**Kick-off: electrically driven prosthetic left hand**

We are a small limb-fitting workshop and build each hand to order for one wearer. We expect 20 a year. Our wearers have lost the hand but kept enough forearm to carry a socket. They need to grip things of any shape without steering each finger.

**Grip**
- Five digits, with a fist and a pinch between thumb and finger. The other hand may help to choose between them.
- If any finger is stopped by the object, the others close fully.
- Pinch 12 N; carry 1 kg in the fist.
- The thumb, when it faces the fingers, withstands 1.2 N m about its root.
- An empty hand closes in 1.5 s.

**Safety**
- The grip stays when power fails, and a helper can then release it with a common hand tool, with the hand still on the forearm.
- A knock on the back of a finger must not load the drive.
- Touch at each of the four fingertips and in the palm is reported separately.

**Size and life**
- Wrist face to middle fingertip at most 240 mm; palm, without the thumb, at most 100 mm wide and 60 mm thick.
- Mass 530 g.
- One million closings, indoors and dry.

**Given neighbours**
- The forearm ends in a round face of 52 mm. Its fitting is 34 mm across and takes a 4 mm cross bolt. The bolt's axis lies 9.25 mm behind the hand's wrist face, parallel to it, and 23° from the plane of the palm. The cable arrives in the middle.
- A box worn apart holds battery and amplifier. It gives 12 V of either polarity, at most 1.3 A (16 W), and 5 V for signals. It brakes the drive when a signal from the hand calls for it.

# The design

**What the grips ask of a finger**

The pinch sets the forces. A middle finger of natural length has its pad about 70 mm from the knuckle when it meets the thumb, and its outer joints bend along with it. The pad then moves about 116 mm per radian of knuckle turn, so 12 N asks 12 × 0.116 = 1.4 N m at the knuckle, and more with friction. The fist asks less: 1 kg held 35 mm from the knuckles is 0.35 N m, shared by four fingers.

**One motor or five**

A motor for each digit would adapt to any shape. But a pinch loads one finger alone, so each motor would need over half the force of a single shared one. The motor that suits, 22 × 32 mm, weighs 62 g. Five with 55 % of its force would weigh about 170 g of the 530 g allowed, and each needs gears and a screw of its own. I use one motor, lengthwise in the heel of the palm, and share its pull mechanically.

**Sharing the pull**

A spring in each finger's rod would be the simplest way to share. A pinch needs about 230 N in the rod, and the other fingers still have 4.2 mm of their 10.3 mm stroke to go. That is 55 N/mm. A finger stopped at the start would then pull over 560 N before the others had closed, more than the drive has.

Balance levers share by geometry instead. A main lever with arms of 21 mm carries two small levers with arms of 10.5 mm, and each small lever pulls two rods. Each finger gets about a quarter of the pull, until a lever meets its stop.

A quarter is too little for a pinch: 105 N gives under 7 N at the pad. So the inner lever meets a stop after 10.5°, where the outer one has 15°. The middle finger's rod then hangs 10.5 mm from the main pivot, against 21 mm for the outer pair, and takes 420 × 21 / 31.5 = 280 N, or about 270 N after the return springs. That leaves a miss, still open: the index finger can't run fully ahead of a blocked middle finger.

**Fingers that bend as one**

The rod pulls a crank of 7 mm through a 17 mm link. Its effective arm is 7.6 mm at the pinch angle of 53°, and about 4.7 mm at both ends of the 90° travel. In the pinch, 270 N × 7.6 mm = 2.05 N m, which is 17.7 N at the pad without friction and about 14 N with greased pins. Round an object, 105 N gives 0.50 to 0.80 N m per knuckle before friction.

Crossed links bend the middle and end joints, so no drive is needed there. The links are toughened steel, 1.5 mm thick, between two 7075 plates 2 mm thick. Knuckle and middle joint turn on 2.5 mm hardened pins in bronze bushes.

Each lever only pulls. It presses a slider that rides on the rod, so a finger knocked shut carries its rod through the slider, against a return spring of 5.2 to 7.6 N. Levers and screw feel nothing.

**A screw that holds without current**

A ball screw would waste less, but it runs back under load and needs a brake. An M5 screw of 1 mm lead has a lead angle of 4.2° and holds by friction. Two spur stages of 13:50 give 14.8:1. The motor's 7,100 rpm becomes 480 rpm, or 8 mm/s, so 10.3 mm takes 1.3 s.

At 1.3 A the motor gives 20 mN m. Without loss that would be 0.020 × 14.8 × 2π / 0.001 = 1,860 N. I count on 420 N, since most is lost in the thread. A thrust bearing of 1.2 kN static rating takes it.

For release without power, the screw's front end has a 1.5 mm hexagon socket. A long key reaches it between middle and ring finger.

**A thumb for two grips**

A thumb fixed opposite the fingers would pinch well, but the middle finger would run into it on the way to a fist. A second motor costs mass. So the thumb is one rigid piece that swivels 60° in the palm. The wearer turns it aside into a ball detent for a fist. For a pinch it waits 15° short of facing, and a cam on the drive's carriage swings it in during the first 3 mm of the stroke.

A straight rest in the cam's lane then locks it. There 1.2 N m on a 4.6 mm arm is 260 N on the flank, and a stop pin backs the cam's outer edge. The cam rides on the carriage by friction and slips at 8 to 13 N, so a blocked or set-aside thumb doesn't stop the fingers.

**Carrying the pull through a thin palm**

The palm's wall is 1.5 mm. The gear plate is a bulkhead whose two tabs hand the screw's pull to slots in the side walls. At the other end each finger's bracket pushes back against a step in the shell. The rods pull below those steps and twist the palm's front, so a rib 2.5 mm thick runs from wall to wall behind them.

The shell does this without the back cover. The 420 N run about 14 mm beside the middle of its section, which makes 6 N m and, by estimate, under 30 MPa along its open edges. So the cover is nylon and weighs 16 g, where A356 would weigh 43 g. The price is twist: by estimate, 1.2 N m on the thumb turns the open shell by about 1°.

At the wrist, 1 kg in the fist and the hand's own weight make about 2 N m. With the thumb up, the two M3 screws take it over their 30 mm spacing, which is 67 N. Two milled 7075 lugs take the cross bolt.

**Pieces for twenty a year**

- The palm shell is an investment casting in A356: the process fills thin walls and needs no steel die. It is hardened to T6; seats, slots and the thumb's socket are milled afterwards.
- The thumb, with walls of 3 mm and more, is sand cast round a core and hardened likewise.
- Finger sections are round, so they are turned from 6061 bar and then milled.
- Brackets, frame, carriage and gear plates are milled. Links and levers are flat, so they are cut by laser and reamed.
- Back cover and gears' guard are sintered nylon: the cover for its weight, the guard since its shape follows every wheel.
- Motor, bearings, switches, sensors, detent and pins are bought.

**Leads past moving joints**

Two 0.4 mm wires run from each fingertip sensor along the back of the finger. A small coil in the first section gives the 11 mm that a fist needs. From the knuckle on they lie still, in a 6 mm tube past the levers and a clip on the guard. They plug into a terminal board behind the wrist opening. Two limit switches report the ends of travel to the box.

**Assembly and service**

Each finger is built complete, then held by one palm screw; the little finger has a steadying set screw too. The drive is built and run on its frame, then slid into the slots. Levers drop over the sliders' pegs last, before the cover closes. Four screws free the back cover and bare the levers and plugs.

**Check against the brief**

- Fist and pinch: met, with the thumb set by hand. It faces only the middle finger.
- Others close fully: missed. With the middle finger blocked half way, the index reaches about 80 % of its travel, by estimate, and falls back to two thirds as ring and little finger close. A finger stopped nearer the open hand can hold the others back further, as the levers then reach their stops. The inner lever's early stop must come in only when the thumb faces the fingers, and both small levers need more swing than the model below gives them; the room for that has to be worked out.
- Pinch 12 N: about 14 N calculated, 12.5 N if the pins run dry; to be tested. By estimate, full force comes only within the last 0.2 mm before the closing limit switch opens, so more give in the linkage would end the pinch short of it. That give has to be worked out before release, and the lever's stop or the switch moved if it is too large.
- 1 kg in the fist: met at the fingers, 0.09 N m each against 0.50 N m at the weakest angle before friction. Whether the bolt's clamping alone keeps the wrist from turning is to be worked out for about 2 N m, and tested.
- Thumb 1.2 N m: to be tested, with 260 N on the cam when it faces the fingers. Turned aside, only the detent holds it.
- Closing time: 1.3 s at the motor's free speed; to be tested against the return springs.
- Grip without power, and release: met, by screw and key. The thread's slope is 0.073, and greased bronze on steel has a friction of 0.1 or more.
- Knocks: met; the rod runs free over the finger's whole travel.
- Touch signals: met, five sensors, each with its own plug and its own pin to the box.
- Size: met, 213 mm long, about 90 mm wide, 54 mm thick.
- Mass 530 g: missed. The pieces add up to about 580 g even with the nylon cover, and the shell alone is 96 g. Will the buyer accept a hand about 50 g heavier?
- One million closings: to be tested. The return spring works up to 810 MPa with little reserve, and the joints have no seals. At 1.3 s each way the motor runs about 720 hours, so the life of its brushes and the wear of the drive nut have to be worked out first.
- Forearm and supply: met in nominal sizes, with lugs 34 mm apart, 4 mm holes 9.25 mm behind the wrist face and at 23°, a 23 mm opening for the cable, and 15.6 W. The play round fitting and bolt isn't in the model yet; it needs the forearm's tolerances.

The casting needs a load test as well. I estimate 110 MPa in its sharpest corners in a pinch, and 180 MPa if one finger alone stalls the motor. Even when hardened to T6, A356 yields at about 165 to 205 MPa, so the stall leaves no sure margin, and a million pinches may tire it. A cracked palm drops its load, so these corners need larger radii, worked out for the stalled finger, for fatigue and for the shell without help from its cover.

**Fingers held back, and a palm that may crack**

The model below still has the fixed lever stop and the tight corners. Both hold up its release, as do the points above that are still to be worked out; the weight waits for the buyer's answer.

design.py (build123d, millimetres) builds the pieces and their assembly, and ends with product, the parts list, where each made piece names the folder of its shop programs. Its other words: bodies: what moves as one, the first standing still; joins: how the copies of a body hold; joints: a tree, each at 0 in the pose drawn; stops: copies that meet at the end of a range; loops: pins that close a linkage; couples: gears, screws, belts and cables; followers: pushed along until they touch; springs: their two ends; cables: drawn only; order: each copy with the way it comes from, and how far; show: about six seconds of the product at work; stands: false if it is held, hung or bolted down; mounted: what a wall, door or bench holds; pushed: stays until it is moved on; part_of: the larger machine; yearly: how many are made in a year; spec: the ratings, loads, sizes and flows of such a product; drives: what moves each axis; tools: tool points with their payload. Part 1 of 3:

FILE: design.py
"""A five-fingered adaptive left-hand prosthesis with one motor.

x runs from the wrist face to the fingers, y toward the thumb, z out of the palm.
"""
import math
from bisect import bisect
from functools import cache, partial
from types import SimpleNamespace

from build123d import *


# ---- Wrist
WRIST_Z, WRIST_D, WRIST_T, OPENING_D, WRIST_BEVEL = 27, 52, 3.5, 23, 0.3
WRIST_TWIST = 23  # of the lugs' line from the plane of the palm
WRIST_SCREW_Y, WRIST_HOLE_CIRCLE, WRIST_HOLE_ANGLE, WRIST_HOLE_D = 15, 42, 21, 2
LUG_IN, LUG_TOE, LUG_T, LUG_W, LUG_H, LUG_SCREW_R = 17, 25.7, 3, 7.5, 13, 22.8
LUG_HOLE_D = 4  # takes the forearm's cross bolt
SOCKET_WAY, SOCKET_WAY_W = 2.2, 24  # depth and width of the groove in the end wall, up which the board's socket comes to the opening
SOCKET_WAY_END_D = 48  # the groove runs on to this circle, and lightens the wall

# ---- Skin of palm and back
SEAM_Z, WALL, END_WALL_T, SKIRT_Z = 18, 1.5, 4, 3.6
PALM_ROWS = (  # x, y from, y to, z from, z to, fullness above, fullness below, z of the widest line
    (3.5, -26, 26, 1, 53, 2, 2, 27),
    (12, -26.5, 28, 1, 52.5, 2.1, 2, 26.5),
    (24, -28.5, 33.5, 0.5, 50, 2.3, 2.2, 24.5),
    (38, -32.5, 40, 0, 46.5, 2.6, 2.35, 21.5),
    (52, -36.5, 45, 0, 44, 2.9, 2.5, 18.5),
    (66, -38, 47, 1, 41, 3.3, 2.6, 18),
    (80, -38.5, 48, 3, 38, 3.9, 2.9, 18),
    (94, -38.5, 49.5, 5.5, 33.7, 5, 3.3, 18),
    (104, -38.5, 50.5, 7, 32.3, 6, 3.8, 18),
    (111, -38.5, 51, 8, 31.5, 6, 4, 18),
    (116, -38.5, 51, 8.5, 29.5, 6, 4, 18),
    (120, -38, 50.5, 9, 26, 6, 4, 18),
    (123, -38, 50.5, 9.5, 22.5, 6, 4, 18))
MOUND_ROWS = (  # z, x from, x to, y from, y to
    (18, 19, 92, 0, 47), (30, 20, 87, 0, 46), (40, 25, 82, 1.5, 44.5), (48, 33.5, 78, 4, 42.5), (54, 40.3, 75.6, 6.5, 41.6), (62, 52, 69, 13, 35))
MOUND_TOP, MOUND_BLEND = 58, 9
HEEL_AT, HEEL_RADII, HEEL_BLEND = (48, -17, 18), (46, 15, 26), 7  # the pad along the little finger's side
PALM_HOLES = ((39, -11.5, 5.5), (50, -19.5, 5.5), (53.5, -25, 3.2))  # x, y, d: they air the motor
PALM_SENSOR_AT, PALM_SENSOR_Z, PALM_SENSOR_D = (50, -6.5), 43, 5
PALM_LINES = (((97, 30.5), (92, 19), (84.5, 6), (78, -4), (71.5, -14)), ((89, 4), (83, -7), (79, -17.5), (78, -28)))  # creases, through points x, y
LINE_R, LINE_DEPTH = 0.6, 0.25
COVER_SCREWS = ((11.5, -19.8), (11.5, 19.8), (92.5, -14.5), (92.5, 27.5))
COVER_SEAT_Z = 15
CAST_STOCK = 0.5  # on the faces that are milled

# ---- Fingers. Each section lies along x from its root pin, with z toward the palm side.
KNUCKLE_Z = 20
FINGERS = {  # knuckle x, y, length of the first section, knuckle angle as it lies
    "index": (116, 38, 50, 40), "middle": (117, 17, 50, 33.5), "ring": (115, -4, 50, 28), "little": (109, -25, 36, 27)}
FIRST_L, SHORT_L, MIDDLE_L, TIP_L, TIP_EXTRA = 50, 36, 20, 23, 3  # the middle finger's tip is the longer
KNUCKLE_RANGE, PINCH_ANGLE, LITTLE_FOLD = 90, 53, 87  # at the last, the little finger's tip lies on the palm
ROOT_R, MOUTH_R, BALL_R, MIDDLE_R, TIP_R, NOSE_R = 9.4, 8.7, 7.2, 7.5, 6.9, 6.1
ROOT_BORE_R, JOINT_GAP, NOSE_W, CHEEK_R = 8.25, 0.3, 9, 2.4
SOCKET_R, WINDOW_L, TIP_STRAIGHT, TIP_END_R = 7.65, 8.5, 8, 5.8
BALL_SHOULDER, NOSE_SHOULDER, NOSE_SLOT = (0.3, 38), (2.8, 30), (2.8, 20)  # where each crosses the axis, and its lean
PLATE_T, LINK_T, LINK_GAP, EYE_R = 2, 1.5, 1.8, 1.8
PACK = 2 * PLATE_T + LINK_GAP
PLATE_SHEET, PACK_PLAY = 2.5, 0.1  # the plates are faced to their thickness within 0.02, so every pack enters its way
HEAD_R = 6.9  # of the knuckle plates at the middle joint
HINGE_D, PIN_D, BUSH_D, COLLAR_D = 2.5, 2, 3.6, 4
RUN, PRESS, TIGHT = 0.04, 0.025, 0.02  # play of a running fit, interference of a pressed one, and how much smaller a hole is than its bought pin
PIN_SEAT, HINGE_SEAT, LEAD_IN = PIN_D - TIGHT, HINGE_D - TIGHT, 0.3
SHELL_SCREW, SHELL_SET_SCREW, JIG_HOLE = (-21.5, 5.1), (-18.5, -0.7), (10, -1)  # the first two from the middle joint
SET_SEAT_DEPTH = 1.3  # the set screw's end stands in a seat in the plate
# Pins of the linkage, as radius and angle from their hinge with the finger straight
CRANK, BRACKET_PIN, MIDDLE_PIN, PLATE_PIN, TIP_PIN = (7, 60), (4.5, -25), (4.3, 56), (3.9, 2), (4.2, 59)
DRIVE_LINK_L = 17
PAD_AT, PAD_TILT, SEAT_D, SEAT_DEPTH = (16.5, 3.7), 30, 9.2, 3.3
CUP_FLOOR, CUP_H, SENSOR_SIZE, CAP_D, CAP_DIMPLE = 0.8, 1.9, (6.5, 2.6, 1.5), 8.7, 0.4
BARE_SENSOR_H = 3  # without a cap, the sensor itself stands 0.5 above the pad
SENSOR_TAGS, CUP_WAY_D = (1.4, 0.5), 3.6  # pitch and length of its solder tags, and the hole in which they stand
WIRE_WAY = ((1.5, -2.5), 1.6)  # where it leaves the tip's slot, and its diameter
TIP_SCREW_X = 7.5  # a set screw holds the sensor's lead in its way
MIDDLE_SEAM_Z, FIRST_SEAM_DEPTH = 7.1, 0.15  # the seam between a section's halves is a fine groove

# ---- Knuckle bracket and spring rod, from the knuckle pin
BRACKET_W, BRACKET_TOP, BRACKET_SCREW_X, BRACKET_END = 9.2, 9, -16, -39.5
BRIDGE_X, BARREL_D, BARREL_H, BARREL_END = (-20, -11.5), 7, 8.6, -38.3  # the barrel runs on through the cheeks, as two shallow grooves
BRACKET_CHEEK_R, PALM_SCREW_Z, TOE_X = 6.2, 32.4, -10.2  # the cheeks bear on the palm as far as TOE_X
HEEL_X = (-31, -28.5)  # the heel bears on the palm too, so the screw takes 9 times a push on the fingertip
RIB_T, RIB_WEB_W, RIB_Z = 2, 5, KNUCKLE_Z + BRACKET_TOP + 0.3  # a rib across the palm at the heels, and a web from it to the beam over each bracket
BEAM_X, BEAM_Z, BEAM_SQUARE = (-23.3, -20.8), 25, 10  # a deep rib from wall to wall behind the steps takes the moment of the rods' pull; it runs square across each bracket
BRIM_X = -12  # from here on the roof is as thick as the rib between the brackets, and backs the scallops
KNEE_T, KNEE_L, KNEE_ANGLE = 2.5, 25, 50  # the middle finger takes the pinch, so a knee stays its heel against the thumb's mound
CROSSHEAD = (-1.8, 2.5)  # from its pin
ROD_NECK_D, ROD_D, ROD_SHOULDER, ROD_END, ROD_THREAD_L = 4.5, 3, -33, -54.5, 6
# A lever only pulls: its slider presses the sleeve, and the sleeve the rod's spring. A knock on the back of a finger folds it
# against its return spring, while the rod's neck runs through the slider
SLEEVE_D, SLEEVE_FLANGE_L, SLEEVE_TUBE_D, SLEEVE_BORE_D, ROD_SPRING_L, ROD_GIVE = 6.6, 1, 3.9, 3.1, 14.9, 0.9
SLIDER_L, PEG_X, PEG_D, PEG_L, PEG_DROP = 5.5, -29, 2.5, 2.1, 4.5  # the peg by which a lever pulls the slider; its root lies PEG_DROP under the rod
# Springs: wire, outside diameter, active coils, free length. The return spring works at 550 to 810 MPa, a safety of 1.2 against tiring
ROD_SPRING, RETURN_SPRING = (1.3, 6.6, 6.5, 17), (0.55, 6.8, 16.5, 46.5)

# ---- Balance levers
LEVER_T, MAIN_T, SMALL_LEVER_Z, MAIN_LEVER_Z = 2, 3, 13.3, 10.2
SMALL_SWINGS, MAIN_SWING = {"inner": (-15, 10.5), "outer": (-15, 15)}, 8  # the inner lever's early stop loads the middle finger in a pinch
LEVER_STOP_R, LEVER_STOP_D, MAIN_STOP_R, STOP_D, PIVOT_D, PIVOT_SPIGOT_L = 5.6, 2.5, 11, 3, 4.5, 1.5
SLOT_ENDS, PIVOT_FLANGE, MAIN_FLANGE = (-0.6, 1.5), (7, 0.8), (7, 1.5)

# ---- Drive: 7,100 rpm through 13:50 twice to a screw of 1 mm lead closes the hand in 1.3 s
# At 1.3 A the motor gives 20 mN m, and the screw 420 N. Round an object the levers give each rod up to a quarter of that, 0.6 N m at a knuckle.
# An empty fist ends at the limit switch, with 45 N for return springs and cam. In a pinch only the middle finger meets the thumb:
# the inner lever comes to its stop and hands it 270 N, or 14 N at the pad, before the carriage reaches that switch.
MODULE, PINION_TEETH, WHEEL_TEETH, SHIFT, BACKLASH = 0.4, 13, 50, 0.3, 0.04
SCREW_Y, SCREW_Z, SCREW_D, LEAD, SCREW_END_X = 6.5, 20, 5, 1, 59
MOTOR_Y, MOTOR_Z, MOTOR_D, MOTOR_L, MOTOR_BOSS_D, MOTOR_CIRCLE = -14.5, 30.5, 22, 32, 7, 17
BOARD_X, BOARD_T, GEAR_BRIDGE_X, GEARS_X, GEAR_PLATE_X, FRAME_X = 11, 1, 12, 16, 23, 27
STAGE_X, SEAT_SHAFT_D, JOURNAL_D, LAY_BUSH_D = 20, 3.5, 2.5, 4.5  # STAGE_X parts the two stages
WHEEL_HOLES, WHEEL_HUB, SQUARE = (6, 5.8, 4.5), (5.2, 0.25), 3.1  # count, radius and size of the lightening holes; diameter and length
LEGS, LEG_D = ((-9, 17), (10.5, 37.5)), 6
LEG_SEAT_DEPTH, LEG_SLOT_L = 1, 0.4  # the first leg centres the bridge; the second stands in a slot that points at the first, and only keeps it from turning
GEAR_PLATE_SCREWS, SIDE_SCREW_X, SIDE_SCREW_Z = ((1, 12.5), (11.4, 30.3)), 22.5, 27
WALL_PADS_X, WALL_PADS_Y = (19, 30.5), (-25.9, 30.3)  # the gear plate is a bulkhead: its tabs hand the screw's pull to slots in these pads
TAB_L, TAB_Z, SLOT_R, SLOT_TOP = 1.8, (18.3, 22), 1, 23.8
TAB_ROOM = 0.3  # behind the tabs: they bear on the slots' front flanks, which alone place the drive along the hand
DOWEL_SLOT_L, DOWEL_SLOT_DEPTH = 0.4, 2.6  # the frame's dowel stands in a slot, and places the drive only across the hand
PAD_FACE_X, PAD_FACE_Z, PAD_RELIEF = 26.4, 31.5, 0.4  # the pad that takes the side screw is milled so far and so high; beside the motor it is cast back
GUARD_X, GUARD_WALL, GUARD_GAP, GUARD_PLAY = 15, 0.9, 0.7, 0.2  # the gears' guard: its gap to the teeth, and its play on the legs
CLIP_ANGLE, CLIP_D, CLIP_L, CLIP_MOUTH = -45, 3, 4, 0.7  # its clip for the fingers' leads, round the screw's axis
KEY_AF, KEY_DEPTH, KEY_WAY = 1.5, 2.4, 2.5  # without current, a long ISO 2936 key put in between middle and ring finger turns the screw back
STEM_Z, STEM_D = 29, 3
THRUST_BEARING, END_BEARING = (5, 12, 4), (3, 4.3, 7, 3)  # F5-12M: bore, outside, height; 683: bore, inner ring, outside, width
SCREW_JOURNAL_D, SCREW_BUSH_D, SCREW_FLANGE_L, SCREW_COLLAR, END_PLAY = 4, 6, 0.8, (9, 1.2), 0.1
FRAME_Z, FRAME_TOP, FOOT_L, FOOT_W, POST_X = 32.5, 36.5, 8, 16, (72, 76)
DECK_X, DECK_SCREWS_Y = 65.5, (-5.5, -19.5)
DECK_WINDOW_AT, DECK_WINDOW = (49, 2.8), (24, 4.4)  # lightens the deck beside the switches
DECK_HOLE_AT, DECK_HOLE_D = (67.5, 8), 7  # lightens it before them
CARRIAGE_X, CARRIAGE_W, NUT_X, WINDOW_X, LEDGE_X, FLAG_X = 48, 11, 54, (60, 70.2), 62, 55  # with the hand open
NUT_W, NUT_CORNER, NUT_PLAY, SCREW_WAY_D = 8, 2, (0.1, 0.2, 0.3), 5.5  # its play along, across and above
FLAG_Y, SWITCH_SIZE, SWITCH_HOLES, SWITCH_BUTTON = 10, (6, 8.2, 2.7), 4, 2
CLOSED_PRESS, OPEN_PRESS = 0.6, 0.7  # of the buttons at the ends of the stroke: a switch opens before the fingers meet their stops, the closed one only after a pinch has its force
SWITCH_TRAVEL = 1.8
BOARD_Y, BOARD_Z = (-14.5, 14.5), (10.5, 43)
BOARD_PADS = {"motor": (-5.8, 41), "open": (-0.6, 41), "closed": (4.4, 41)}  # y, z between each lead's two solder terminals
PLUG_Y = {name: 5.6 * (2 - k) for k, name in enumerate((*FINGERS, "palm"))}  # JST SUR, along the edge that the back cover bares
BOARD_PAD_PITCH, PLUG_PITCH, SENSOR_WIRE_D, MOTOR_WIRE_D = 2.2, 0.8, 0.4, 0.8
CONDUIT_AT, CONDUIT_D, CONDUIT_WALL, CONDUIT_L = (26, 21.8), 6, 0.5, 55  # takes the fingers' leads past levers, cam and screw

# ---- Thumb
THUMB_X, THUMB_Y, RIM_Z, SOCKET_D, SOCKET_FLOOR_Z = 58, 24, 54, 32.8, 48.5
THUMB_ROWS = (  # from the middle of the rim: x, z, lean of the section, half its thickness, half its width
    (0, 0, 0, 16.1, 16.1), (1.2, 2.6, 6, 14.4, 14.7), (4.3, 7, 18, 12.4, 12.8), (9.5, 13, 35, 11.2, 11.4), (16.5, 18.5, 48, 10.8, 11),
    (24.5, 24, 55, 10.5, 10.6), (33, 29.3, 60, 9.9, 10.3), (42, 32.8, 69, 10.2, 10.6), (51, 35.7, 72, 9.8, 10.3), (58.5, 38, 72, 8.4, 9.3))
THUMB_END = 7.5  # depth of the rounded end
THUMB_WALL, THUMB_CORE_R = 3.1, 10
NAIL_AT, NAIL_SIZE, NAIL_RISE = (53.5, 0, 42), (7.2, 5.3), 0.45
THUMB_SWING, THUMB_LEAD = 60, 24  # the thumb points THUMB_LEAD further out than its crank
HUB_D, HUB_T, HUB_SCREW_R, SHAFT_D, SHAFT_END_D, SHAFT_FLATS, THUMB_BUSH_D = 30, 2, 12.6, 7, 6, 4.5, 9
CRANK_Z, CRANK_T, THUMB_STOP_R, DETENT_R = 31.3, 3, 7.5, 12.5
CRANK_PLAY = 0.06  # of the crank's broached eye on the shaft's end and its flats
DETENT_BALL_D, DETENT_GIVE, DETENT_OUT = 2.5, 0.8, 0.7  # the ball's travel, and how far it stands out below the crank's face
# A cam with one closed lane swings the thumb in from READY to face the middle finger, in the first 3 of the stroke, and locks it there.
# It rides on the carriage by friction: it slips if the thumb meets something, or if the wearer has turned the thumb aside into its detent for a fist
THUMB_PIN, THUMB_PIN_D, READY, CRANK_TURN = (6, -10), 3, -15, -19  # radius and angle on the crank; the crank's angle with the hand open, and as it lies
CAM_Z, CAM_T, CAM_RAMP, CAM_KNEE_R, CAM_RIM, LANE_PLAY, CAM_PLAY = 26, 3, 50, 0.6, 2.1, 0.2, 0.1  # CAM_PLAY: at the guides, and at the flank that locks
CAM_OVERRUN = 1  # of its straight edge past the stop pin, with the thumb aside
SHOE_AT, SHOE_D, SHOE_FLANGE, TAIL_W, ARM_T = (50.5, 18.2), 3.2, (6.4, 1), 6.8, 2  # the shoe's stem stands in a slot in the cam's tail
DRAG_SPRING, DRAG_SPRING_L = (0.9, 5.2, 5, 10.5), 8


# ---- Sizes that follow from these

def polar(r, angle):
    return Vector(r * math.cos(math.radians(angle)), r * math.sin(math.radians(angle)))


def heading(v):
    return math.degrees(math.atan2(v.Y, v.X))


def link_length(span, anchor, pin):
    return (Vector(span, 0) + polar(*pin) - polar(*anchor)).length


def coupled(span, anchor, pin, angle):
    """How far a crossed link bends the next joint when this one bends by angle."""
    back = polar(anchor[0], anchor[1] - angle) - Vector(span, 0)
    cosine = (back.length ** 2 + pin[0] ** 2 - link_length(span, anchor, pin) ** 2) / (2 * back.length * pin[0])
    return heading(back) % 360 - math.degrees(math.acos(cosine)) - pin[1]


def crosshead_x(angle):
    crank = polar(CRANK[0], CRANK[1] + angle)
    return crank.X - math.sqrt(DRIVE_LINK_L ** 2 - crank.Y ** 2)


STROKE = crosshead_x(0) - crosshead_x(KNUCKLE_RANGE)  # of a rod, and of the carriage
MIDDLE_RANGE = max(coupled(span, BRACKET_PIN, MIDDLE_PIN, KNUCKLE_RANGE) for span in (FIRST_L, SHORT_L))
PAIRS = {"inner": ("index", "middle"), "outer": ("ring", "little")}
OPEN_PINS = {name: Vector(x + crosshead_x(0) + PEG_X, y) for name, (x, y, _, _) in FINGERS.items()}
SMALL_ARMS = {pair: (OPEN_PINS[a] - OPEN_PINS[b]) / 2 for pair, (a, b) in PAIRS.items()}
SMALL_PIVOTS = {pair: (OPEN_PINS[a] + OPEN_PINS[b]) / 2 for pair, (a, b) in PAIRS.items()}
MAIN_ARM = (SMALL_PIVOTS["inner"] - SMALL_PIVOTS["outer"]) / 2
PIVOT_X = (SMALL_PIVOTS["inner"] + SMALL_PIVOTS["outer"]).X / 2
MOTOR_AT, SCREW_AT = Vector(MOTOR_Y, MOTOR_Z), Vector(SCREW_Y, SCREW_Z)
CENTRES = MODULE * (PINION_TEETH + WHEEL_TEETH) / 2
LAY_AT = MOTOR_AT + polar(CENTRES, heading(SCREW_AT - MOTOR_AT) + math.degrees(math.acos((SCREW_AT - MOTOR_AT).length / 2 / CENTRES)))
MOTOR_SCREWS = [MOTOR_AT + Vector(0, way * MOTOR_CIRCLE / 2) for way in (1, -1)]
BEARING_FIT = 0.005  # k5 on the screw; the outer rings slide in H7
DECK_DOWEL_Y = sum(DECK_SCREWS_Y) / 2
SIDE_PAD_Y, TAB_SLOT_X = WALL_PADS_Y[0], (GEAR_PLATE_X - TAB_ROOM, FRAME_X)
COLLAR_X = FRAME_X + SCREW_FLANGE_L + END_PLAY
THRUST_X, THREAD_X = COLLAR_X + SCREW_COLLAR[1], FRAME_X + FOOT_L
WRIST_DOWELS = [Vector(0, WRIST_Z) + polar(WRIST_HOLE_CIRCLE / 2, half + WRIST_TWIST + WRIST_HOLE_ANGLE) for half in (90, 270)]  # y, z
THUMB_BOSS_Z = CRANK_Z + CRANK_T + 0.3
SWITCH_FACES = {"closed": (FLAG_X - STROKE - PIN_D / 2 - SWITCH_BUTTON + CLOSED_PRESS, 1), "open": (FLAG_X + PIN_D / 2 + SWITCH_BUTTON - OPEN_PRESS, -1)}
SWITCH_SCREWS = [(x - way * 4.3, FLAG_Y + side * SWITCH_HOLES / 2) for x, way in SWITCH_FACES.values() for side in (1, -1)]
BASE = (Align.CENTER, Align.CENTER, Align.MIN)
UNDER = (Align.CENTER, Align.CENTER, Align.MAX)


# ---- Drawing aids

def belt(*wheels):
    """The outline drawn tight round circles (x, y, r), counter-clockwise; a negative r is a hollow."""
    runs = []
    for (x0, y0, r0), (x1, y1, r1) in zip(wheels, wheels[1:] + wheels[:1]):
        step = Vector(x1 - x0, y1 - y0)
        out = heading(step) - math.degrees(math.acos(max(-1, min(1, (r0 - r1) / step.length))))
        runs.append((Vector(x0, y0) + polar(r0, out), Vector(x1, y1) + polar(r1, out), polar(1, out + 90)))
    edges = []
    for (start, end, way), (onward, _, _) in zip(runs, runs[1:] + runs[:1]):
        if (end - start).length > 1e-4:
            edges.append(Edge.make_line(start, end))
        if (onward - end).length > 1e-4:
            edges.append(Edge.make_tangent_arc(end, way, onward))
    return Face(Wire(edges))


def arc_slot(centre, r, start, sweep, width):
    a, b = centre + polar(r, start), centre + polar(r, start + sweep)
    return belt((centre.X, centre.Y, r + width / 2), (b.X, b.Y, width / 2), (centre.X, centre.Y, width / 2 - r), (a.X, a.Y, width / 2))


def stop_slot(r, middle, swings, pin_d):
    """An arc about the pivot, whose ends meet a pin that stands at middle when the piece has turned by either of the swings."""
    play = math.degrees(0.1 / r)
    return arc_slot(Vector(0, 0), r, middle - swings[1] + play, swings[1] - swings[0] - 2 * play, pin_d + 0.2)


def span_box(x, y, z):
    return Solid.make_box(x[1] - x[0], y[1] - y[0], z[1] - z[0], Plane((x[0], y[0], z[0])))


def bore(start, way, d, depth):
    return Solid.make_cylinder(d / 2, depth, Plane(start, z_dir=way))


def lead_in(mouth, way, d):
    """The chamfer at the mouth of a bore."""
    return Solid.make_cone(d / 2 + LEAD_IN, d / 2 - 0.1, LEAD_IN + 0.1, Plane(mouth, z_dir=way))


def slot_lead_in(outline, z, way):
    """The chamfer at the mouth of a slot that runs up (1) or down (-1) from z. outline(wider) draws the slot."""
    with BuildPart() as mouth:
        extrude(Pos(0, 0, z - way * 0.2) * outline(LEAD_IN + 0.1), amount=LEAD_IN + 0.3, dir=(0, 0, way))
        chamfer(mouth.edges().group_by(Axis.Z)[-1 if way > 0 else 0], LEAD_IN + 0.2)
    return mouth.part


def turned(*outline):
    """A round piece about z, from the corners (r, z) of half its section."""
    with BuildPart() as piece:
        with BuildSketch(Plane.XZ):
            with BuildLine():
                Polyline(*outline, close=True)
            make_face()
        revolve(axis=Axis.Z)
    return piece.part


def curve(rows, x):
    """The values between the rows, on curves that never overshoot them."""
    x = min(max(x, rows[0][0]), rows[-1][0])
    k = min(bisect([row[0] for row in rows], x), len(rows) - 1) - 1
    h = rows[k + 1][0] - rows[k][0]
    t = (x - rows[k][0]) / h
    return [(1 + 2 * t) * (1 - t) ** 2 * a + t * (1 - t) ** 2 * h * p + t * t * (3 - 2 * t) * b + t * t * (t - 1) * h * q
            for a, b, p, q in zip(rows[k][1:], rows[k + 1][1:], *slopes(rows)[k:k + 2])]


@cache
def slopes(rows):
    rates = [[(v - u) / (b[0] - a[0]) for u, v in zip(a[1:], b[1:])] for a, b in zip(rows, rows[1:])]
    return [rates[0], *([2 * p * q / (p + q) if p * q > 0 else 0 for p, q in zip(a, b)] for a, b in zip(rates, rates[1:])), rates[-1]]


# ---- The skin: the palm's rows, the heel pad and the thumb mound, blended into one surface

SETBACK = tuple((y, FINGERS["middle"][0] - x) for x, y, _, _ in reversed(FINGERS.values()))


def blend(a, b, reach):
    return min(a, b) - max(reach - abs(a - b), 0) ** 3 / (6 * reach ** 2)


def off_rows(x, y, z):
    """Distance outside the lofted rows, whose front follows the line of the knuckles."""
    y0, y1, z0, z1, above, below, mid = curve(PALM_ROWS, x + curve(SETBACK, y)[0] * min(x / 100, 1) ** 4)
    a, b, n = (y1 - y0) / 2, z1 - mid if z > mid else mid - z0, above if z > mid else below
    u, v = abs(y - y0 - a) / a + 1e-6, abs(z - mid) / b
    size = (u ** n + v ** n) ** (1 / n)
    return (size - 1) * size ** (n - 1) / math.hypot(u ** (n - 1) / a, v ** (n - 1) / b)


def off_mound(x, y, z):
    def level(height):
        x0, x1, y0, y1 = curve(MOUND_ROWS, height)
        a, b = x1 - THUMB_X if x > THUMB_X else THUMB_X - x0, (y1 - y0) / 2
        u, v = (x - THUMB_X) / a, (y - y0 - b) / b + 1e-6
        return (math.hypot(u, v) - 1) * math.hypot(u, v) / math.hypot(u / a, v / b)
    here = level(z)
    return -blend(-here / math.hypot(1, level(z + 1) - here), MOUND_TOP - z, 4)


def off_heel(x, y, z):
    u = [(p - c) / r for p, c, r in zip((x, y, z), HEEL_AT, HEEL_RADII)]
    return (math.hypot(*u) - 1) * math.hypot(*u) / (math.hypot(*(v / r for v, r in zip(u, HEEL_RADII))) + 1e-9)


def off_skin(x, y, z):
    return blend(blend(off_rows(x, y, z), off_heel(x, y, z), HEEL_BLEND), off_mound(x, y, z), MOUND_BLEND)


def skin_point(off, x, angle, wall):
    """Where a ray across the hand, from the seam's plane, comes within wall of the surface."""
    y, way, near, far = min(0.3 * x, 14), polar(1, angle), 1, 70
    for _ in range(14):
        r = (near + far) / 2
        near, far = (r, far) if off(x, y + r * way.X, SEAM_Z + r * way.Y) < -wall else (near, r)
    return Vector(x, y + r * way.X, SEAM_Z + r * way.Y)


def skin_section(x, side, wall):
    """Half a section, palm side (1) or back (-1). A room reaches 1 past the seam and never overhangs it."""
    right, left = (skin_point(off_skin, x, angle, wall).Y for angle in (0, 180))
    fine = [skin_point(off_skin if side > 0 else off_rows, x, side * 3 * k, wall) for k in range(61)]
    if side < 0:
        fine = [Vector(x, left + (p.Y - fine[-1].Y) * (right - left) / (fine[0].Y - fine[-1].Y), p.Z) for p in fine]
    if wall:
        fine = [Vector(x, min(max(p.Y, left + 0.02 * abs(p.Z - SEAM_Z)), right - 0.02 * abs(p.Z - SEAM_Z)), p.Z) for p in fine]
        fine = [fine[0] - Vector(0, 0, side), *fine[1:-1], fine[-1] - Vector(0, 0, side)]
    through, count = Edge.make_spline(fine), 30 if side > 0 else 18
    edge = Edge.make_spline([through @ (k / count) for k in range(count + 1)], parameters=list(range(count + 1)))
    return Wire([edge, Edge.make_line(fine[-1], fine[0])])


@cache
def skin(side, wall=0):
    start, end = (WRIST_T + side * END_WALL_T / 2 + END_WALL_T / 2 - (side < 0), 112) if wall else (WRIST_T, 122)
    count = 44 if side > 0 else 20
    return Solid.make_loft([skin_section(start + (end - start) * k / count, side, wall) for k in range(count + 1)])


def skin_height(x, y):
    low, high = SEAM_Z, 70
    for _ in range(14):
        z = (low + high) / 2
        low, high = (z, high) if off_skin(x, y, z) < 0 else (low, z)
    return z


def palm_line(points):
    """A crease in the palm, which runs out at both ends."""
    plan, count = Edge.make_spline([Vector(p) for p in points]), 12
    depths = [-0.4, *[LINE_DEPTH] * (count - 1), -0.4]
    with BuildPart() as line:
        for k, depth in enumerate(depths):
            p = plan @ (k / count)
            with BuildSketch(Plane((p.X, p.Y, skin_height(p.X, p.Y) + LINE_R - depth), x_dir=UP, z_dir=plan % (k / count))):
                Circle(LINE_R)
        loft()
    return line.part


def ahead_of_knuckles(lead, ears=None):
    """All that lies more than lead in front of the line of the knuckle pins."""
    line = [(x + lead, y) for x, y, _, _ in FINGERS.values()]
    (xa, ya), (xb, yb), more = line[0], line[-1], (ears or lead) - lead
    corners = [(xa + more, 60), (xa + more, ya + 4), *line, (xb + more, yb - 4), (xb + more, -50), (130, -50), (130, 60)]
    return Solid.extrude(Face(Wire.make_polygon([(x, y, -5) for x, y in corners])), (0, 0, 70))


# ---- Palm shell, an investment casting, and back cover, sintered nylon. Each *_casting is the piece without its milled seats and its holes.
# The corners round their bosses and seats are drawn sharp

def beam_plan():
    line = [(x, y + side * BEAM_SQUARE / 2) for x, y, _, _ in FINGERS.values() for side in (1, -1)]
    line = [(line[0][0], 60), *line[1:-1], (line[-1][0], -50)]
    with BuildSketch() as plan:
        Polygon(*[(x + BEAM_X[0], y) for x, y in line], *[(x + BEAM_X[1], y) for x, y in reversed(line)], align=None)
    return plan.sketch


@cache
def palm_room(stock=0):
    """The hollow of the palm shell, with stock on the pads that are milled."""
    with BuildPart() as room:
        add(skin(1, WALL))
        add(ahead_of_knuckles(-6), mode=Mode.SUBTRACT)
        rib = ahead_of_knuckles(HEEL_X[0]) - ahead_of_knuckles(HEEL_X[0] + RIB_T)
        add(rib & span_box((0, 130), (-50, 60), (RIB_Z, 45)), mode=Mode.SUBTRACT)
        extrude(Pos(0, 0, BEAM_Z) * beam_plan(), amount=20, mode=Mode.SUBTRACT)
        add(ahead_of_knuckles(BRIM_X) & span_box((0, 130), (FINGERS["little"][1], FINGERS["index"][1]), (RIB_Z, 45)), mode=Mode.SUBTRACT)
        x, y, _, _ = FINGERS["middle"]
        with BuildSketch(Plane.XZ.offset(-y)):  # the knee
            foot, rise = Vector(x + HEEL_X[0], RIB_Z), polar(KNEE_L, 180 - KNEE_ANGLE)
            Polygon(foot, foot + Vector(0, rise.Y), foot + rise, align=None)
        extrude(amount=KNEE_T / 2, both=True, mode=Mode.SUBTRACT)
        for x, y, _, _ in FINGERS.values():  # web, heel seat, seat and locating step of each knuckle bracket
            add(span_box((x + HEEL_X[1], x + BRIDGE_X[0] - 1.5), (y - RIB_WEB_W / 2, y + RIB_WEB_W / 2), (RIB_Z, 45)), mode=Mode.SUBTRACT)
            add(span_box((x + HEEL_X[0] - 0.5, x + HEEL_X[1] + 0.5), (y - 5, y + 5), (KNUCKLE_Z + BRACKET_TOP - stock, 45)), mode=Mode.SUBTRACT)
            add(span_box((x + BRIDGE_X[0] - 1, x - 5), (y - 5, y + 5), (KNUCKLE_Z + BRACKET_TOP - stock, 45)), mode=Mode.SUBTRACT)
            add(span_box((x + BRIDGE_X[0] - 2.5, x + BRIDGE_X[0] + stock), (y - 5, y + 5), (KNUCKLE_Z + BRACKET_TOP - 2.5, 45)), mode=Mode.SUBTRACT)
        with BuildSketch(Plane.XY.offset(FRAME_TOP - stock)):  # seat of the frame
            with Locations((DECK_X, DECK_DOWEL_Y)):
                SlotCenterToCenter(DECK_SCREWS_Y[0] - DECK_SCREWS_Y[1], 8.4, rotation=90)
        extrude(amount=15, mode=Mode.SUBTRACT)
        for y in ((-35, SIDE_PAD_Y - PAD_RELIEF), (WALL_PADS_Y[1], 45)):
            add(span_box(WALL_PADS_X, y, (10, 46)), mode=Mode.SUBTRACT)
        for left_on, z in ((stock, 10), (CAST_STOCK, PAD_FACE_Z)):  # seat of the gear plate's ear
            add(span_box((WALL_PADS_X[0], PAD_FACE_X), (-35, SIDE_PAD_Y + left_on), (z, 46)), mode=Mode.SUBTRACT)
        for x, y in COVER_SCREWS:
            with BuildSketch(Plane.XY.offset(SEAM_Z)):  # screw bosses: those at the wrist fill its corners
                with Locations((x, y) if x > 50 else (x - 5, y + math.copysign(5, y))):
                    Circle(3) if x > 50 else RectangleRounded(16, 16, 3)
            extrude(amount=40, mode=Mode.SUBTRACT)
        add(bore((*PALM_SENSOR_AT, PALM_SENSOR_Z - 1.2), (0, 0, 1), PALM_SENSOR_D + 3, 15), mode=Mode.SUBTRACT)
        add(bore((THUMB_X, THUMB_Y, SOCKET_FLOOR_Z - WALL), (0, 0, 1), SOCKET_D + 2 * WALL + 12, 20), mode=Mode.SUBTRACT)
        with BuildSketch(Plane.XY.offset(THUMB_BOSS_Z - stock)):  # bearing boss of the thumb, with stop pin and detent
            add(belt((THUMB_X, THUMB_Y, 6.3), (THUMB_X, THUMB_Y + DETENT_R, 3.8)))
        extrude(amount=20, mode=Mode.SUBTRACT)
    return room.part


def finger_pockets():
    """The scallops in which the fingers' roots turn."""
    r = ROOT_R + 0.4
    with BuildPart() as pockets:
        with BuildSketch(Plane.XY.offset(SEAM_Z - 2)):
            with Locations(*[(x + 6, y) for x, y, _, _ in FINGERS.values()]):
                SlotCenterToCenter(12, 2 * r)
        extrude(amount=30)
    return pockets.part


def palm_recesses(stock):
    """What the outer half of the die forms in the palm, with stock in the thumb's socket."""
    up = (0, 0, 1)
    return [bore((THUMB_X, THUMB_Y, SOCKET_FLOOR_Z + stock), up, SOCKET_D - 2 * stock, 15), bore((THUMB_X, THUMB_Y, RIM_Z), up, SOCKET_D + 12, 15),
            bore((*PALM_SENSOR_AT, PALM_SENSOR_Z), up, PALM_SENSOR_D + 0.4, 10),
            *[bore((DECK_X, y, FRAME_TOP + 2), up, 5.5, 10) for y in DECK_SCREWS_Y], *[palm_line(points) for points in PALM_LINES]]


@cache
def palm_body(stock=0):
    """The palm before it is hollowed."""
    with BuildPart() as body:
        add(skin(1))
        add(ahead_of_knuckles(1.5, ears=4.5), mode=Mode.SUBTRACT)
        add(finger_pockets(), mode=Mode.SUBTRACT)
        add(palm_recesses(stock), mode=Mode.SUBTRACT)
    return body.part


def socket_way():
    inside = WRIST_T + END_WALL_T
    x, y = (inside - SOCKET_WAY, inside + 0.5), (-SOCKET_WAY_W / 2, SOCKET_WAY_W / 2)
    return span_box(x, y, (0, WRIST_Z)) + (span_box(x, y, (WRIST_Z, 60)) & bore((0, 0, WRIST_Z), (1, 0, 0), SOCKET_WAY_END_D, 10))


def end_wall_skirt():
    """The end wall goes on below the seam, and centres the back cover."""
    return (bore((WRIST_T, 0, WRIST_Z), (1, 0, 0), WRIST_D - 2 * WALL - 0.6, END_WALL_T) & span_box((0, 20), (-30, 30), (SKIRT_Z, SEAM_Z))) - socket_way()


def palm_casting():
    with BuildPart() as casting:
        add(palm_body())
        add(palm_room(), mode=Mode.SUBTRACT)
        add(end_wall_skirt())
        add(bore((0, 0, WRIST_Z), (1, 0, 0), OPENING_D, WRIST_T + END_WALL_T + 0.5), mode=Mode.SUBTRACT)
        add(socket_way(), mode=Mode.SUBTRACT)
    return casting.part


def tab_slot(y, wider=0):
    """Seen from the back: the slot for one of the gear plate's tabs, open toward the middle of the hand."""
    depth = TAB_L + SLOT_R
    with BuildSketch() as outline:
        with Locations((sum(TAB_SLOT_X) / 2, y)):
            RectangleRounded(TAB_SLOT_X[1] - TAB_SLOT_X[0] + 2 * wider, 2 * (depth + wider), SLOT_R + wider)
    return outline.sketch


def dowel_slot():
    with BuildSketch() as outline:
        with Locations((DECK_X, DECK_DOWEL_Y)):
            SlotCenterToCenter(DOWEL_SLOT_L, PIN_D + RUN)
    return outline.sketch


def hole(at, along, d, depth, **more):
    """One hole of a drilling jig: d as drawn; tap, ream or sunk (a countersink's diameter) if it is more than drilled; point if the drill's point is drawn."""
    return dict(at=tuple(at), along=tuple(along), d=d, depth=depth, **more)


def reamed(at, along, d, depth):
    """A reamed hole with a lead-in."""
    return hole(at, along, d, depth, ream=True, sunk=round(d + 2 * LEAD_IN, 1))


def drilled(holes):
    cuts = [bore(h["at"], h["along"], h["d"], h["depth"]) for h in holes]
    cuts += [Solid.make_cone(h["d"] / 2, 0, 0.3 * h["d"], Plane(h["at"], z_dir=h["along"]).offset(h["depth"])) for h in holes if "point" in h]
    return cuts + [Solid.make_cone(h["sunk"] / 2 + 1, 0.1, h["sunk"] / 2 + 0.9, Plane(h["at"], z_dir=h["along"]).offset(-1)) for h in holes if "sunk" in h]


UP, DOWN = (0, 0, 1), (0, 0, -1)
PALM_JIG = [
    *[hole((x, y, 48), DOWN, d, 12) for x, y, d in PALM_HOLES],
    *[hole((x + BRACKET_SCREW_X, y, PALM_SCREW_Z), DOWN, 2.7, 4, sunk=5) for x, y, _, _ in FINGERS.values()],
    *[hole((DECK_X, y, FRAME_TOP + 2), DOWN, 2.7, 3) for y in DECK_SCREWS_Y],
    hole((*PALM_SENSOR_AT, PALM_SENSOR_Z), DOWN, 1.6, 2),
    reamed((THUMB_X, THUMB_Y + THUMB_STOP_R, THUMB_BOSS_Z), UP, STOP_D - TIGHT, 10),
    hole((THUMB_X, THUMB_Y + DETENT_R, SOCKET_FLOOR_Z), DOWN, 4, 15.5, tap=True),
    *[hole((x, y, SEAM_Z), UP, 2.5, 6.5, tap=True) for x, y in COVER_SCREWS],
    *[hole((WRIST_T, way * WRIST_SCREW_Y, WRIST_Z), (1, 0, 0), 3, 5.5, tap=True) for way in (1, -1)],
    *[reamed((WRIST_T, p.X, p.Y), (1, 0, 0), PIN_SEAT, 3) for p in WRIST_DOWELS],
    hole((SIDE_SCREW_X, SIDE_PAD_Y - 5, SIDE_SCREW_Z), (0, 1, 0), 2.2, 6),
    hole((FINGERS["little"][0], -39, KNUCKLE_Z), (0, 1, 0), 2.5, 5, tap=True)]
SIDE_SEAT = ((SIDE_SCREW_X, SIDE_PAD_Y - 1.3, SIDE_SCREW_Z), 4.6)
DOWEL_SEAT = reamed((DECK_X, DECK_DOWEL_Y, FRAME_TOP), UP, PIN_D + RUN, 8)
KEY_NOTCH_X = (FINGERS["ring"][0] - 7, FINGERS["middle"][0] + 3)  # through the front wall


def make_palm_shell():
    with BuildPart() as shell:
        add(palm_casting())
        add(bore(SIDE_SEAT[0], (0, -1, 0), SIDE_SEAT[1], 6), mode=Mode.SUBTRACT)
        for y in WALL_PADS_Y:
            extrude(Pos(0, 0, SEAM_Z) * tab_slot(y), amount=SLOT_TOP - SEAM_Z, mode=Mode.SUBTRACT)
            add(slot_lead_in(partial(tab_slot, y), SEAM_Z, 1), mode=Mode.SUBTRACT)
        extrude(Pos(0, 0, FRAME_TOP) * dowel_slot(), amount=DOWEL_SLOT_DEPTH, mode=Mode.SUBTRACT)
        add(span_box(KEY_NOTCH_X, (SCREW_Y - KEY_WAY / 2, SCREW_Y + KEY_WAY / 2), (SEAM_Z, SCREW_Z + KEY_WAY / 2)), mode=Mode.SUBTRACT)
        add(drilled([reamed((THUMB_X, THUMB_Y, SOCKET_FLOOR_Z), DOWN, THUMB_BUSH_D, 15), DOWEL_SEAT, *PALM_JIG]), mode=Mode.SUBTRACT)
    return shell.part


@cache
def cover_room():
    with BuildPart() as room:
        add(skin(-1, WALL))
        add(ahead_of_knuckles(-5), mode=Mode.SUBTRACT)
        for x, y in COVER_SCREWS:
            add(bore((x, y, SEAM_Z), DOWN, 7.6, 30), mode=Mode.SUBTRACT)
    return room.part


@cache
def cover_body():
    with BuildPart() as body:
        add(skin(-1))
        add(ahead_of_knuckles(-3), mode=Mode.SUBTRACT)
        add([bore((x, y, COVER_SEAT_Z), DOWN, 5.4, 20) for x, y in COVER_SCREWS], mode=Mode.SUBTRACT)
    return body.part


def cover_scallops():
    """Room for the fingers' roots and brackets in the cover's front wall."""
    with BuildPart() as scallops:
        for x, y, _, _ in FINGERS.values():
            add(bore((x - 7.5, y, KNUCKLE_Z), (1, 0, 0), 2 * ROOT_R + 0.8, 8) & span_box((0, 130), (-50, 60), (KNUCKLE_Z - 8.6, SEAM_Z + 1)))
    return scallops.part


def cover_casting():
    with BuildPart() as casting:
        add(cover_body())
        add(cover_room(), mode=Mode.SUBTRACT)
        add(cover_scallops(), mode=Mode.SUBTRACT)
    return casting.part


COVER_JIG = [hole((x, y, SEAM_Z), DOWN, 2.7, 4) for x, y in COVER_SCREWS]


def make_back_cover():
    with BuildPart() as cover:
        add(cover_casting())
        add(drilled(COVER_JIG), mode=Mode.SUBTRACT)
    return cover.part


# ---- Thumb: a cored sand casting. Its origin is the middle of the socket's rim.

THUMB_ROOT = RIM_Z - SOCKET_FLOOR_Z - 0.5


@cache
def thumb_outline(wall=0):
    """The skin, or the hollow that leaves a wall under it."""
    rows = tuple((k, x, z, lean, *(min(r - wall, THUMB_CORE_R) if wall else r for r in radii)) for k, (x, z, lean, *radii) in enumerate(THUMB_ROWS))
    sections = [curve(rows, k / 2) for k in range(2 * len(rows) - 1)]
    x, z, lean, thick, wide = sections[-1]
    for turn in (25, 45, 62, 75, 85):  # the rounded end
        reach, f = polar((THUMB_END - wall) * math.sin(math.radians(turn)), 90 - lean), math.cos(math.radians(turn)) * (1 - 0.12 * math.sin(math.radians(turn)))
        sections.append((x + reach.X, z + reach.Y, lean, thick * f, wide * f))
    return Solid.make_loft([oval((x, 0, z), upright(90 - lean), thick, wide) for x, z, lean, thick, wide in sections])


def upright(angle):
    """A direction in the side view."""
    return Vector(polar(1, angle).X, 0, polar(1, angle).Y)


def oval(centre, normal, thick, wide):
    plane = Plane(centre, x_dir=(0, 1, 0), z_dir=normal)
    points = [plane.from_local_coords((polar(wide, 15 * k).X, polar(thick, 15 * k).Y, 0)) for k in range(25)]
    return Wire([Edge.make_spline(points[k:k + 13]) for k in (0, 12)])


def rooted(outline, depth):
    """Carries an outline on, straight down from the rim."""
    with BuildPart() as solid:
        add(outline)
        extrude(solid.faces().filter_by(Plane.XY).sort_by(Axis.Z)[0], amount=depth, dir=DOWN)
    return solid.part


def nail():
    with BuildPart() as plate:
        with BuildSketch(Plane(NAIL_AT)):
            Ellipse(*NAIL_SIZE)
        extrude(amount=15)
        add(Pos(0, 0, NAIL_RISE) * thumb_outline(), mode=Mode.INTERSECT)
    return plate.part


@cache
def thumb_body():
    return rooted(thumb_outline() + nail(), THUMB_ROOT)


THUMB_JIG = [hole((0, way * HUB_SCREW_R, HUB_T - THUMB_ROOT), UP, 2, 4.2, tap=True) for way in (1, -1)]


def make_thumb():
    with BuildPart() as thumb:
        add(thumb_body())
        add(rooted(thumb_outline(THUMB_WALL), THUMB_ROOT), mode=Mode.SUBTRACT)
        add(bore((0, 0, -THUMB_ROOT), UP, HUB_D, HUB_T), mode=Mode.SUBTRACT)
        add(drilled(THUMB_JIG), mode=Mode.SUBTRACT)
    return thumb.part


# ---- Finger sections: turned from bar, then milled. Each *_profile runs from the root toward the tip.

def revolved(profile):
    """A round piece about x, under a profile of lines and arcs."""
    start, end = profile[0] @ 0, profile[-1] @ 1
    corners = [end, Vector(end.X, 0), Vector(start.X, 0), start]
    with BuildPart() as piece:
        with BuildSketch():
            add(Face(Wire([*profile, *[Edge.make_line(a, b) for a, b in zip(corners, corners[1:]) if (a - b).length > 1e-6]])))
        revolve(axis=Axis.X)
    return piece.part


def round_arc(r, start, end, x=0):
    return Edge.make_three_point_arc(*[Vector(x, 0) + polar(r, a) for a in (start, (start + end) / 2, end)])


def leaning(x, lean):
    """A plane through x on the axis, leaning forward on the palm side."""
    return Plane((x, 0, 0), x_dir=upright(90 - lean), z_dir=upright(-lean))


def side_hole(x, z, d, depth=20, **more):
    return hole((x, -10, z), (0, 1, 0), d, depth, **more)


def first_profile(length):
    return [round_arc(ROOT_R, 98, 90), Edge.make_three_point_arc((0, ROOT_R), (length / 2, (ROOT_R + MOUTH_R) / 2 + 0.15), (length, MOUTH_R))]


def window_outline():
    with BuildSketch() as outline:
        with Locations((WINDOW_L - 7, 0)):
            RectangleRounded(14, PACK + 0.4, 1.6)
    return outline.sketch


def relief_outline(length):
    """Room for the middle section when it is bent."""
    with BuildSketch() as outline:
        with Locations((length + 0.5, 0)):
            SlotCenterToCenter(2, 2 * SOCKET_R + 0.1)
    return outline.sketch


def notches(length):
    """From and to, along x: one lets the middle joint's pin in, one clears the screw in the shell's ear."""
    return [(length + 2, length), *([(-3, 0)] if length == SHORT_L else [])]


PLATE_WAY, FRONT_BORE_R, NOTCH_W, RELIEF_Z = (PACK + PACK_PLAY, 2 * HEAD_R + 0.2), 7.5, 3, 1.7
WEB_X, SHELL_SEAT_Y, SHELL_SEAT_D = (SHELL_SCREW[0] - 2.8, SHELL_SET_SCREW[0] + 2.2), -4.1, 3.4  # WEB_X from the middle joint


def first_seam(length):
    """The ends of the groove's root, from the window to the mouth."""
    return [Vector(p.X, 0, p.Y - FIRST_SEAM_DEPTH) for p in first_profile(length)[1].positions((0.12, 0.88))]

def first_jig(length):
    return [side_hole(length + SHELL_SCREW[0], SHELL_SCREW[1], 1.7, 8), side_hole(length + SHELL_SET_SCREW[0], SHELL_SET_SCREW[1], 2, 7.5, tap=True)]


def first_section(length):
    with BuildPart() as section:
        add(revolved(first_profile(length)))
        add(bore((length + WEB_X[0], 0, 0), (-1, 0, 0), 2 * ROOT_BORE_R, length), mode=Mode.SUBTRACT)
        add(bore((length + WEB_X[1], 0, 0), (1, 0, 0), 2 * FRONT_BORE_R, length), mode=Mode.SUBTRACT)
        with Locations((length, 0, 0)):
            Sphere(SOCKET_R, rotation=(0, 90, 0), mode=Mode.SUBTRACT)
        with BuildSketch(Plane.YZ):
            Rectangle(*PLATE_WAY)
        extrude(amount=length, mode=Mode.SUBTRACT)
        split(bisect_by=leaning(length, -45), keep=Keep.BOTTOM)
        for outline, z in ((window_outline(), 0), (relief_outline(length), RELIEF_Z)):
            extrude(Pos(0, 0, z) * outline, amount=ROOT_R + 1, mode=Mode.SUBTRACT)
        root, mouth = first_seam(length)
        with BuildSketch(Plane(root, x_dir=(0, 1, 0), z_dir=mouth - root)):
            with Locations((0, 1)):
                RegularPolygon(1, 3, rotation=-90)
        extrude(amount=(mouth - root).length, mode=Mode.SUBTRACT)
        for start, end in notches(length):
            with BuildSketch(Plane.XZ):
                SlotCenterPoint(((start + end) / 2, 0), (end, 0), NOTCH_W)
            extrude(amount=ROOT_R + 1, mode=Mode.SUBTRACT)
        add(bore((length + SHELL_SCREW[0], SHELL_SEAT_Y, SHELL_SCREW[1]), (0, -1, 0), SHELL_SEAT_D, 7), mode=Mode.SUBTRACT)
        add(drilled(first_jig(length)), mode=Mode.SUBTRACT)
    return section.part


def make_first_section():
    return first_section(FIRST_L)


def make_short_first_section():
    return first_section(SHORT_L)


MOUTH_X, LIP_X, SOCKET_X = MIDDLE_L + CHEEK_R, MIDDLE_L + CHEEK_R * math.sqrt(2), MIDDLE_L - NOSE_R - JOINT_GAP
BALL_SLOT, CHANNEL = (PACK + 0.2, 4.6), (6.4, 12.6, 2.05)  # width and root; width, height and corner
MIDDLE_JIG = [side_hole(0, 0, HINGE_SEAT, ream=True), side_hole(MIDDLE_L, 0, HINGE_SEAT, ream=True),
              side_hole(polar(*MIDDLE_PIN).X, polar(*MIDDLE_PIN).Y, PIN_SEAT, ream=True), side_hole(*JIG_HOLE, 2, 5)]


def middle_profile():
    return [round_arc(BALL_R, 180, 90), Edge.make_three_point_arc((0, BALL_R), (MOUTH_X / 2, MIDDLE_R - 0.08), (MOUTH_X, MIDDLE_R))]


def socket_outline():
    """Of the end joint, seen from the tip."""
    with BuildSketch() as outline:
        Circle(NOSE_R + JOINT_GAP)
        Rectangle(NOSE_W + 0.2, 20, mode=Mode.INTERSECT)
        fillet([v for v in outline.vertices() if abs(v.Y) > 1], 2.05)
    return outline.sketch


def channel_outline():
    """The way of the tip's link and wires."""
    with BuildSketch() as outline:
        RectangleRounded(*CHANNEL)
    return outline.sketch


def make_middle_section():
    with BuildPart() as section:
        add(revolved(middle_profile()[1:]))
        split(bisect_by=leaning(*BALL_SHOULDER))
        Sphere(BALL_R, rotation=(0, 90, 0))
        split(bisect_by=leaning(LIP_X, -45), keep=Keep.BOTTOM)
        add(span_box((-10, BALL_SLOT[1]), (-BALL_SLOT[0] / 2, BALL_SLOT[0] / 2), (-10, 10)), mode=Mode.SUBTRACT)
        for outline, x in ((socket_outline(), SOCKET_X), (channel_outline(), BALL_SLOT[1] - 0.2)):
            extrude(Plane.YZ.offset(x) * outline, amount=MOUTH_X, mode=Mode.SUBTRACT)
        with BuildSketch(Plane.YZ.offset(BALL_SLOT[1] - 1)):
            with Locations((0, MIDDLE_SEAM_Z + 1)):
                RegularPolygon(1, 3, rotation=-90)
        extrude(amount=MIDDLE_L, mode=Mode.SUBTRACT)
        add(drilled(MIDDLE_JIG), mode=Mode.SUBTRACT)
    return section.part


def pad(extra):
    return Plane((PAD_AT[0] + extra, 0, PAD_AT[1]), x_dir=upright(-PAD_TILT), z_dir=upright(90 - PAD_TILT))


def seat(extra):
    return pad(extra).offset(-SEAT_DEPTH)


def tip_profile(extra):
    """Straight, then a long arc that runs into the round end."""
    start, centre = TIP_STRAIGHT + extra, TIP_L + extra - TIP_END_R
    long_r = ((centre - start) ** 2 + TIP_R ** 2 - TIP_END_R ** 2) / (2 * (TIP_R - TIP_END_R))
    end = round_arc(TIP_END_R, heading(Vector(centre - start, long_r - TIP_R)), 0, centre)
    return [Edge.make_line((NOSE_SHOULDER[0], TIP_R), (start, TIP_R)), Edge.make_tangent_arc((start, TIP_R), (1, 0), end @ 0), end]


WIRE_START, SEAT_BEVEL = Vector(WIRE_WAY[0][0], 0, WIRE_WAY[0][1]), 0.7


def tip_screw_at(extra):
    run = seat(extra).origin - WIRE_START
    return WIRE_START + run * (TIP_SCREW_X - WIRE_START.X) / run.X


def tip_jig(extra):
    run, screw_at = seat(extra).origin - WIRE_START, tip_screw_at(extra)
    return [reamed((0, -NOSE_W / 2, 0), (0, 1, 0), BUSH_D, NOSE_W + 1), side_hole(polar(*TIP_PIN).X, polar(*TIP_PIN).Y, PIN_SEAT, ream=True),
            hole(WIRE_START, run.normalized(), WIRE_WAY[1], round(run.length + 1, 1)), side_hole(screw_at.X, screw_at.Z, 2.5, 10.2, tap=True)]


def tip_section(extra):
    with BuildPart() as section:
        add(revolved(tip_profile(extra)))
        split(bisect_by=leaning(*NOSE_SHOULDER))
        with BuildPart():
            Sphere(NOSE_R, rotation=(0, 90, 0))
            Box(20, NOSE_W, 20, mode=Mode.INTERSECT)
        with Locations(leaning(*NOSE_SLOT)):
            Box(20, LINK_GAP, 10, align=UNDER, mode=Mode.SUBTRACT)
        split(bisect_by=pad(extra), keep=Keep.BOTTOM)
        with BuildSketch(seat(extra)):
            Circle(SEAT_D / 2)
        extrude(amount=SEAT_DEPTH + 1, mode=Mode.SUBTRACT)
        add(Solid.make_cone(SEAT_D / 2, SEAT_D / 2 + 1.3, 1.3, pad(extra).offset(-SEAT_BEVEL)), mode=Mode.SUBTRACT)
        add(drilled(tip_jig(extra)), mode=Mode.SUBTRACT)
    return section.part


def make_tip_section():
    return tip_section(0)


def make_long_tip_section():
    return tip_section(TIP_EXTRA)


# ---- Wrist: the plate and lugs lie about z, which points away from the hand

WRIST_HOLES = [polar(WRIST_HOLE_CIRCLE / 2, half + way * WRIST_HOLE_ANGLE) for half in (90, 270) for way in (1, -1)]
WRIST_SCREWS = [polar(way * WRIST_SCREW_Y, WRIST_TWIST) for way in (1, -1)]
LUG_DOWEL_R = LUG_IN + LUG_T / 2 + 0.3
WRIST_JIG = [*[reamed(p - Vector(0, 0, WRIST_T), UP, WRIST_HOLE_D + RUN, 4) for p in WRIST_HOLES], *[hole(p, DOWN, 3.2, 4) for p in WRIST_SCREWS],
             *[hole((way * LUG_SCREW_R, 0, 0), DOWN, 2.5, 4.5, tap=True) for way in (1, -1)],
             *[reamed((way * LUG_DOWEL_R, 0, 0), DOWN, PIN_SEAT, 4) for way in (1, -1)]]


def make_wrist_plate():
    with BuildPart() as plate:
        Cylinder(WRIST_D / 2, WRIST_T, align=UNDER)
        Hole(OPENING_D / 2)
        chamfer(plate.edges().filter_by(GeomType.CIRCLE).group_by(Axis.Z)[-1], WRIST_BEVEL)
        add(drilled(WRIST_JIG), mode=Mode.SUBTRACT)
    return plate.part


LUG_JIG = [hole((LUG_SCREW_R, 0, LUG_T), DOWN, 2.7, 4), reamed((LUG_DOWEL_R, 0, 0), UP, PIN_D + RUN, 2.2)]


def lug_outline():
    return belt((LUG_W / 2, 0, 0), (0, LUG_H - LUG_W / 2, LUG_W / 2), (-LUG_W / 2, 0, 0))


def make_wrist_lug():
    with BuildPart() as lug:
        with BuildSketch(Plane.YZ.offset(LUG_IN)):
            add(lug_outline())
            with Locations((0, LUG_H - LUG_W / 2)):
                Circle(LUG_HOLE_D / 2, mode=Mode.SUBTRACT)
        extrude(amount=LUG_T)
        add(span_box((LUG_IN, LUG_TOE), (-LUG_W / 2, LUG_W / 2), (0, LUG_T)))
        add(drilled(LUG_JIG), mode=Mode.SUBTRACT)
    return lug.part


# ---- Knuckle plates and links: cut flat, with y toward the palm side

def flat(outline, thickness, holes=()):
    with BuildPart() as piece:
        with BuildSketch():
            add(outline)
        extrude(amount=thickness)
        if holes:
            add(drilled(holes), mode=Mode.SUBTRACT)
    return piece.part


def through(at, d, **more):
    return hole(Vector(at), UP, d, 4.5, **more)


def fitted(at, d, thickness=0):
    """A reamed hole right through, led in from the underside, or from the top of a piece of that thickness."""
    return reamed(Vector(at) + Vector(0, 0, thickness), DOWN if thickness else UP, d, 4.5)


def plate_outline(length):
    """The two arcs take the link pins of bracket and middle section, and end the range of both joints."""
    heel, pad = polar(ROOT_R - 2, 122), length + SHELL_SCREW[0]
    with BuildSketch() as outline:
        add(belt((0, 0, 7), (9.5, -6, -3), (length - 9.4, -6, -3), (length, 0, HEAD_R), (length - 8, 4, -1.6), (pad + 3.5, 4, -1.6),
                 (pad, SHELL_SCREW[1], 1.8), (pad - 3.5, 4, -1.6), (10.6, 4, -1.6), (0, 0, ROOT_R), (heel.X, heel.Y, 2)))
        add(arc_slot(Vector(0, 0), BRACKET_PIN[0], BRACKET_PIN[1] - KNUCKLE_RANGE, KNUCKLE_RANGE, PIN_D + 0.2), mode=Mode.SUBTRACT)
        add(arc_slot(Vector(length, 0), *MIDDLE_PIN, MIDDLE_RANGE, PIN_D + 0.2), mode=Mode.SUBTRACT)
    return outline.sketch


def plate_jig(length):
    seat_at = (length + SHELL_SET_SCREW[0], SHELL_SET_SCREW[1])
    return [fitted((0, 0), BUSH_D), fitted((length, 0), BUSH_D), fitted(polar(*CRANK), PIN_SEAT), fitted(Vector(length, 0) + polar(*PLATE_PIN), PIN_SEAT, PLATE_T),
            through(seat_at, 1), hole((*seat_at, PLATE_T), DOWN, 2.05, SET_SEAT_DEPTH, point=True),
            through((length + SHELL_SCREW[0], SHELL_SCREW[1]), 1.6, tap=True)]


def make_knuckle_plate():
    return flat(plate_outline(FIRST_L), PLATE_T, plate_jig(FIRST_L))


def make_short_knuckle_plate():
    return flat(plate_outline(SHORT_L), PLATE_T, plate_jig(SHORT_L))


def link_outline(length, bow=0):
    """An eye at each end; bow lifts the shank over the bush near its far end."""
    half, r = 1.2, 1.5
    neck = math.sqrt((EYE_R + r) ** 2 - (half + r) ** 2) + 0.1
    if not bow:
        return belt((0, 0, EYE_R), (neck, -half - r, -r), (length - neck, -half - r, -r), (length, 0, EYE_R), (length - neck, half + r, -r), (neck, half + r, -r))
    return belt((0, 0, EYE_R), (neck, -half - r, -r), (length - 4.2, bow - half - 2.6, -2.6), (length, 0, EYE_R), (length - 4.2, bow, half), (neck, half + r, -r))


def link_jig(length):
    return [fitted((x, 0), PIN_D + RUN, LINK_T) for x in (0, length)]


LONG_LINK_L, SHORT_LINK_L = (link_length(span, BRACKET_PIN, MIDDLE_PIN) for span in (FIRST_L, SHORT_L))
TIP_LINK_L, LINK_BOW = link_length(MIDDLE_L, PLATE_PIN, TIP_PIN), 0.9
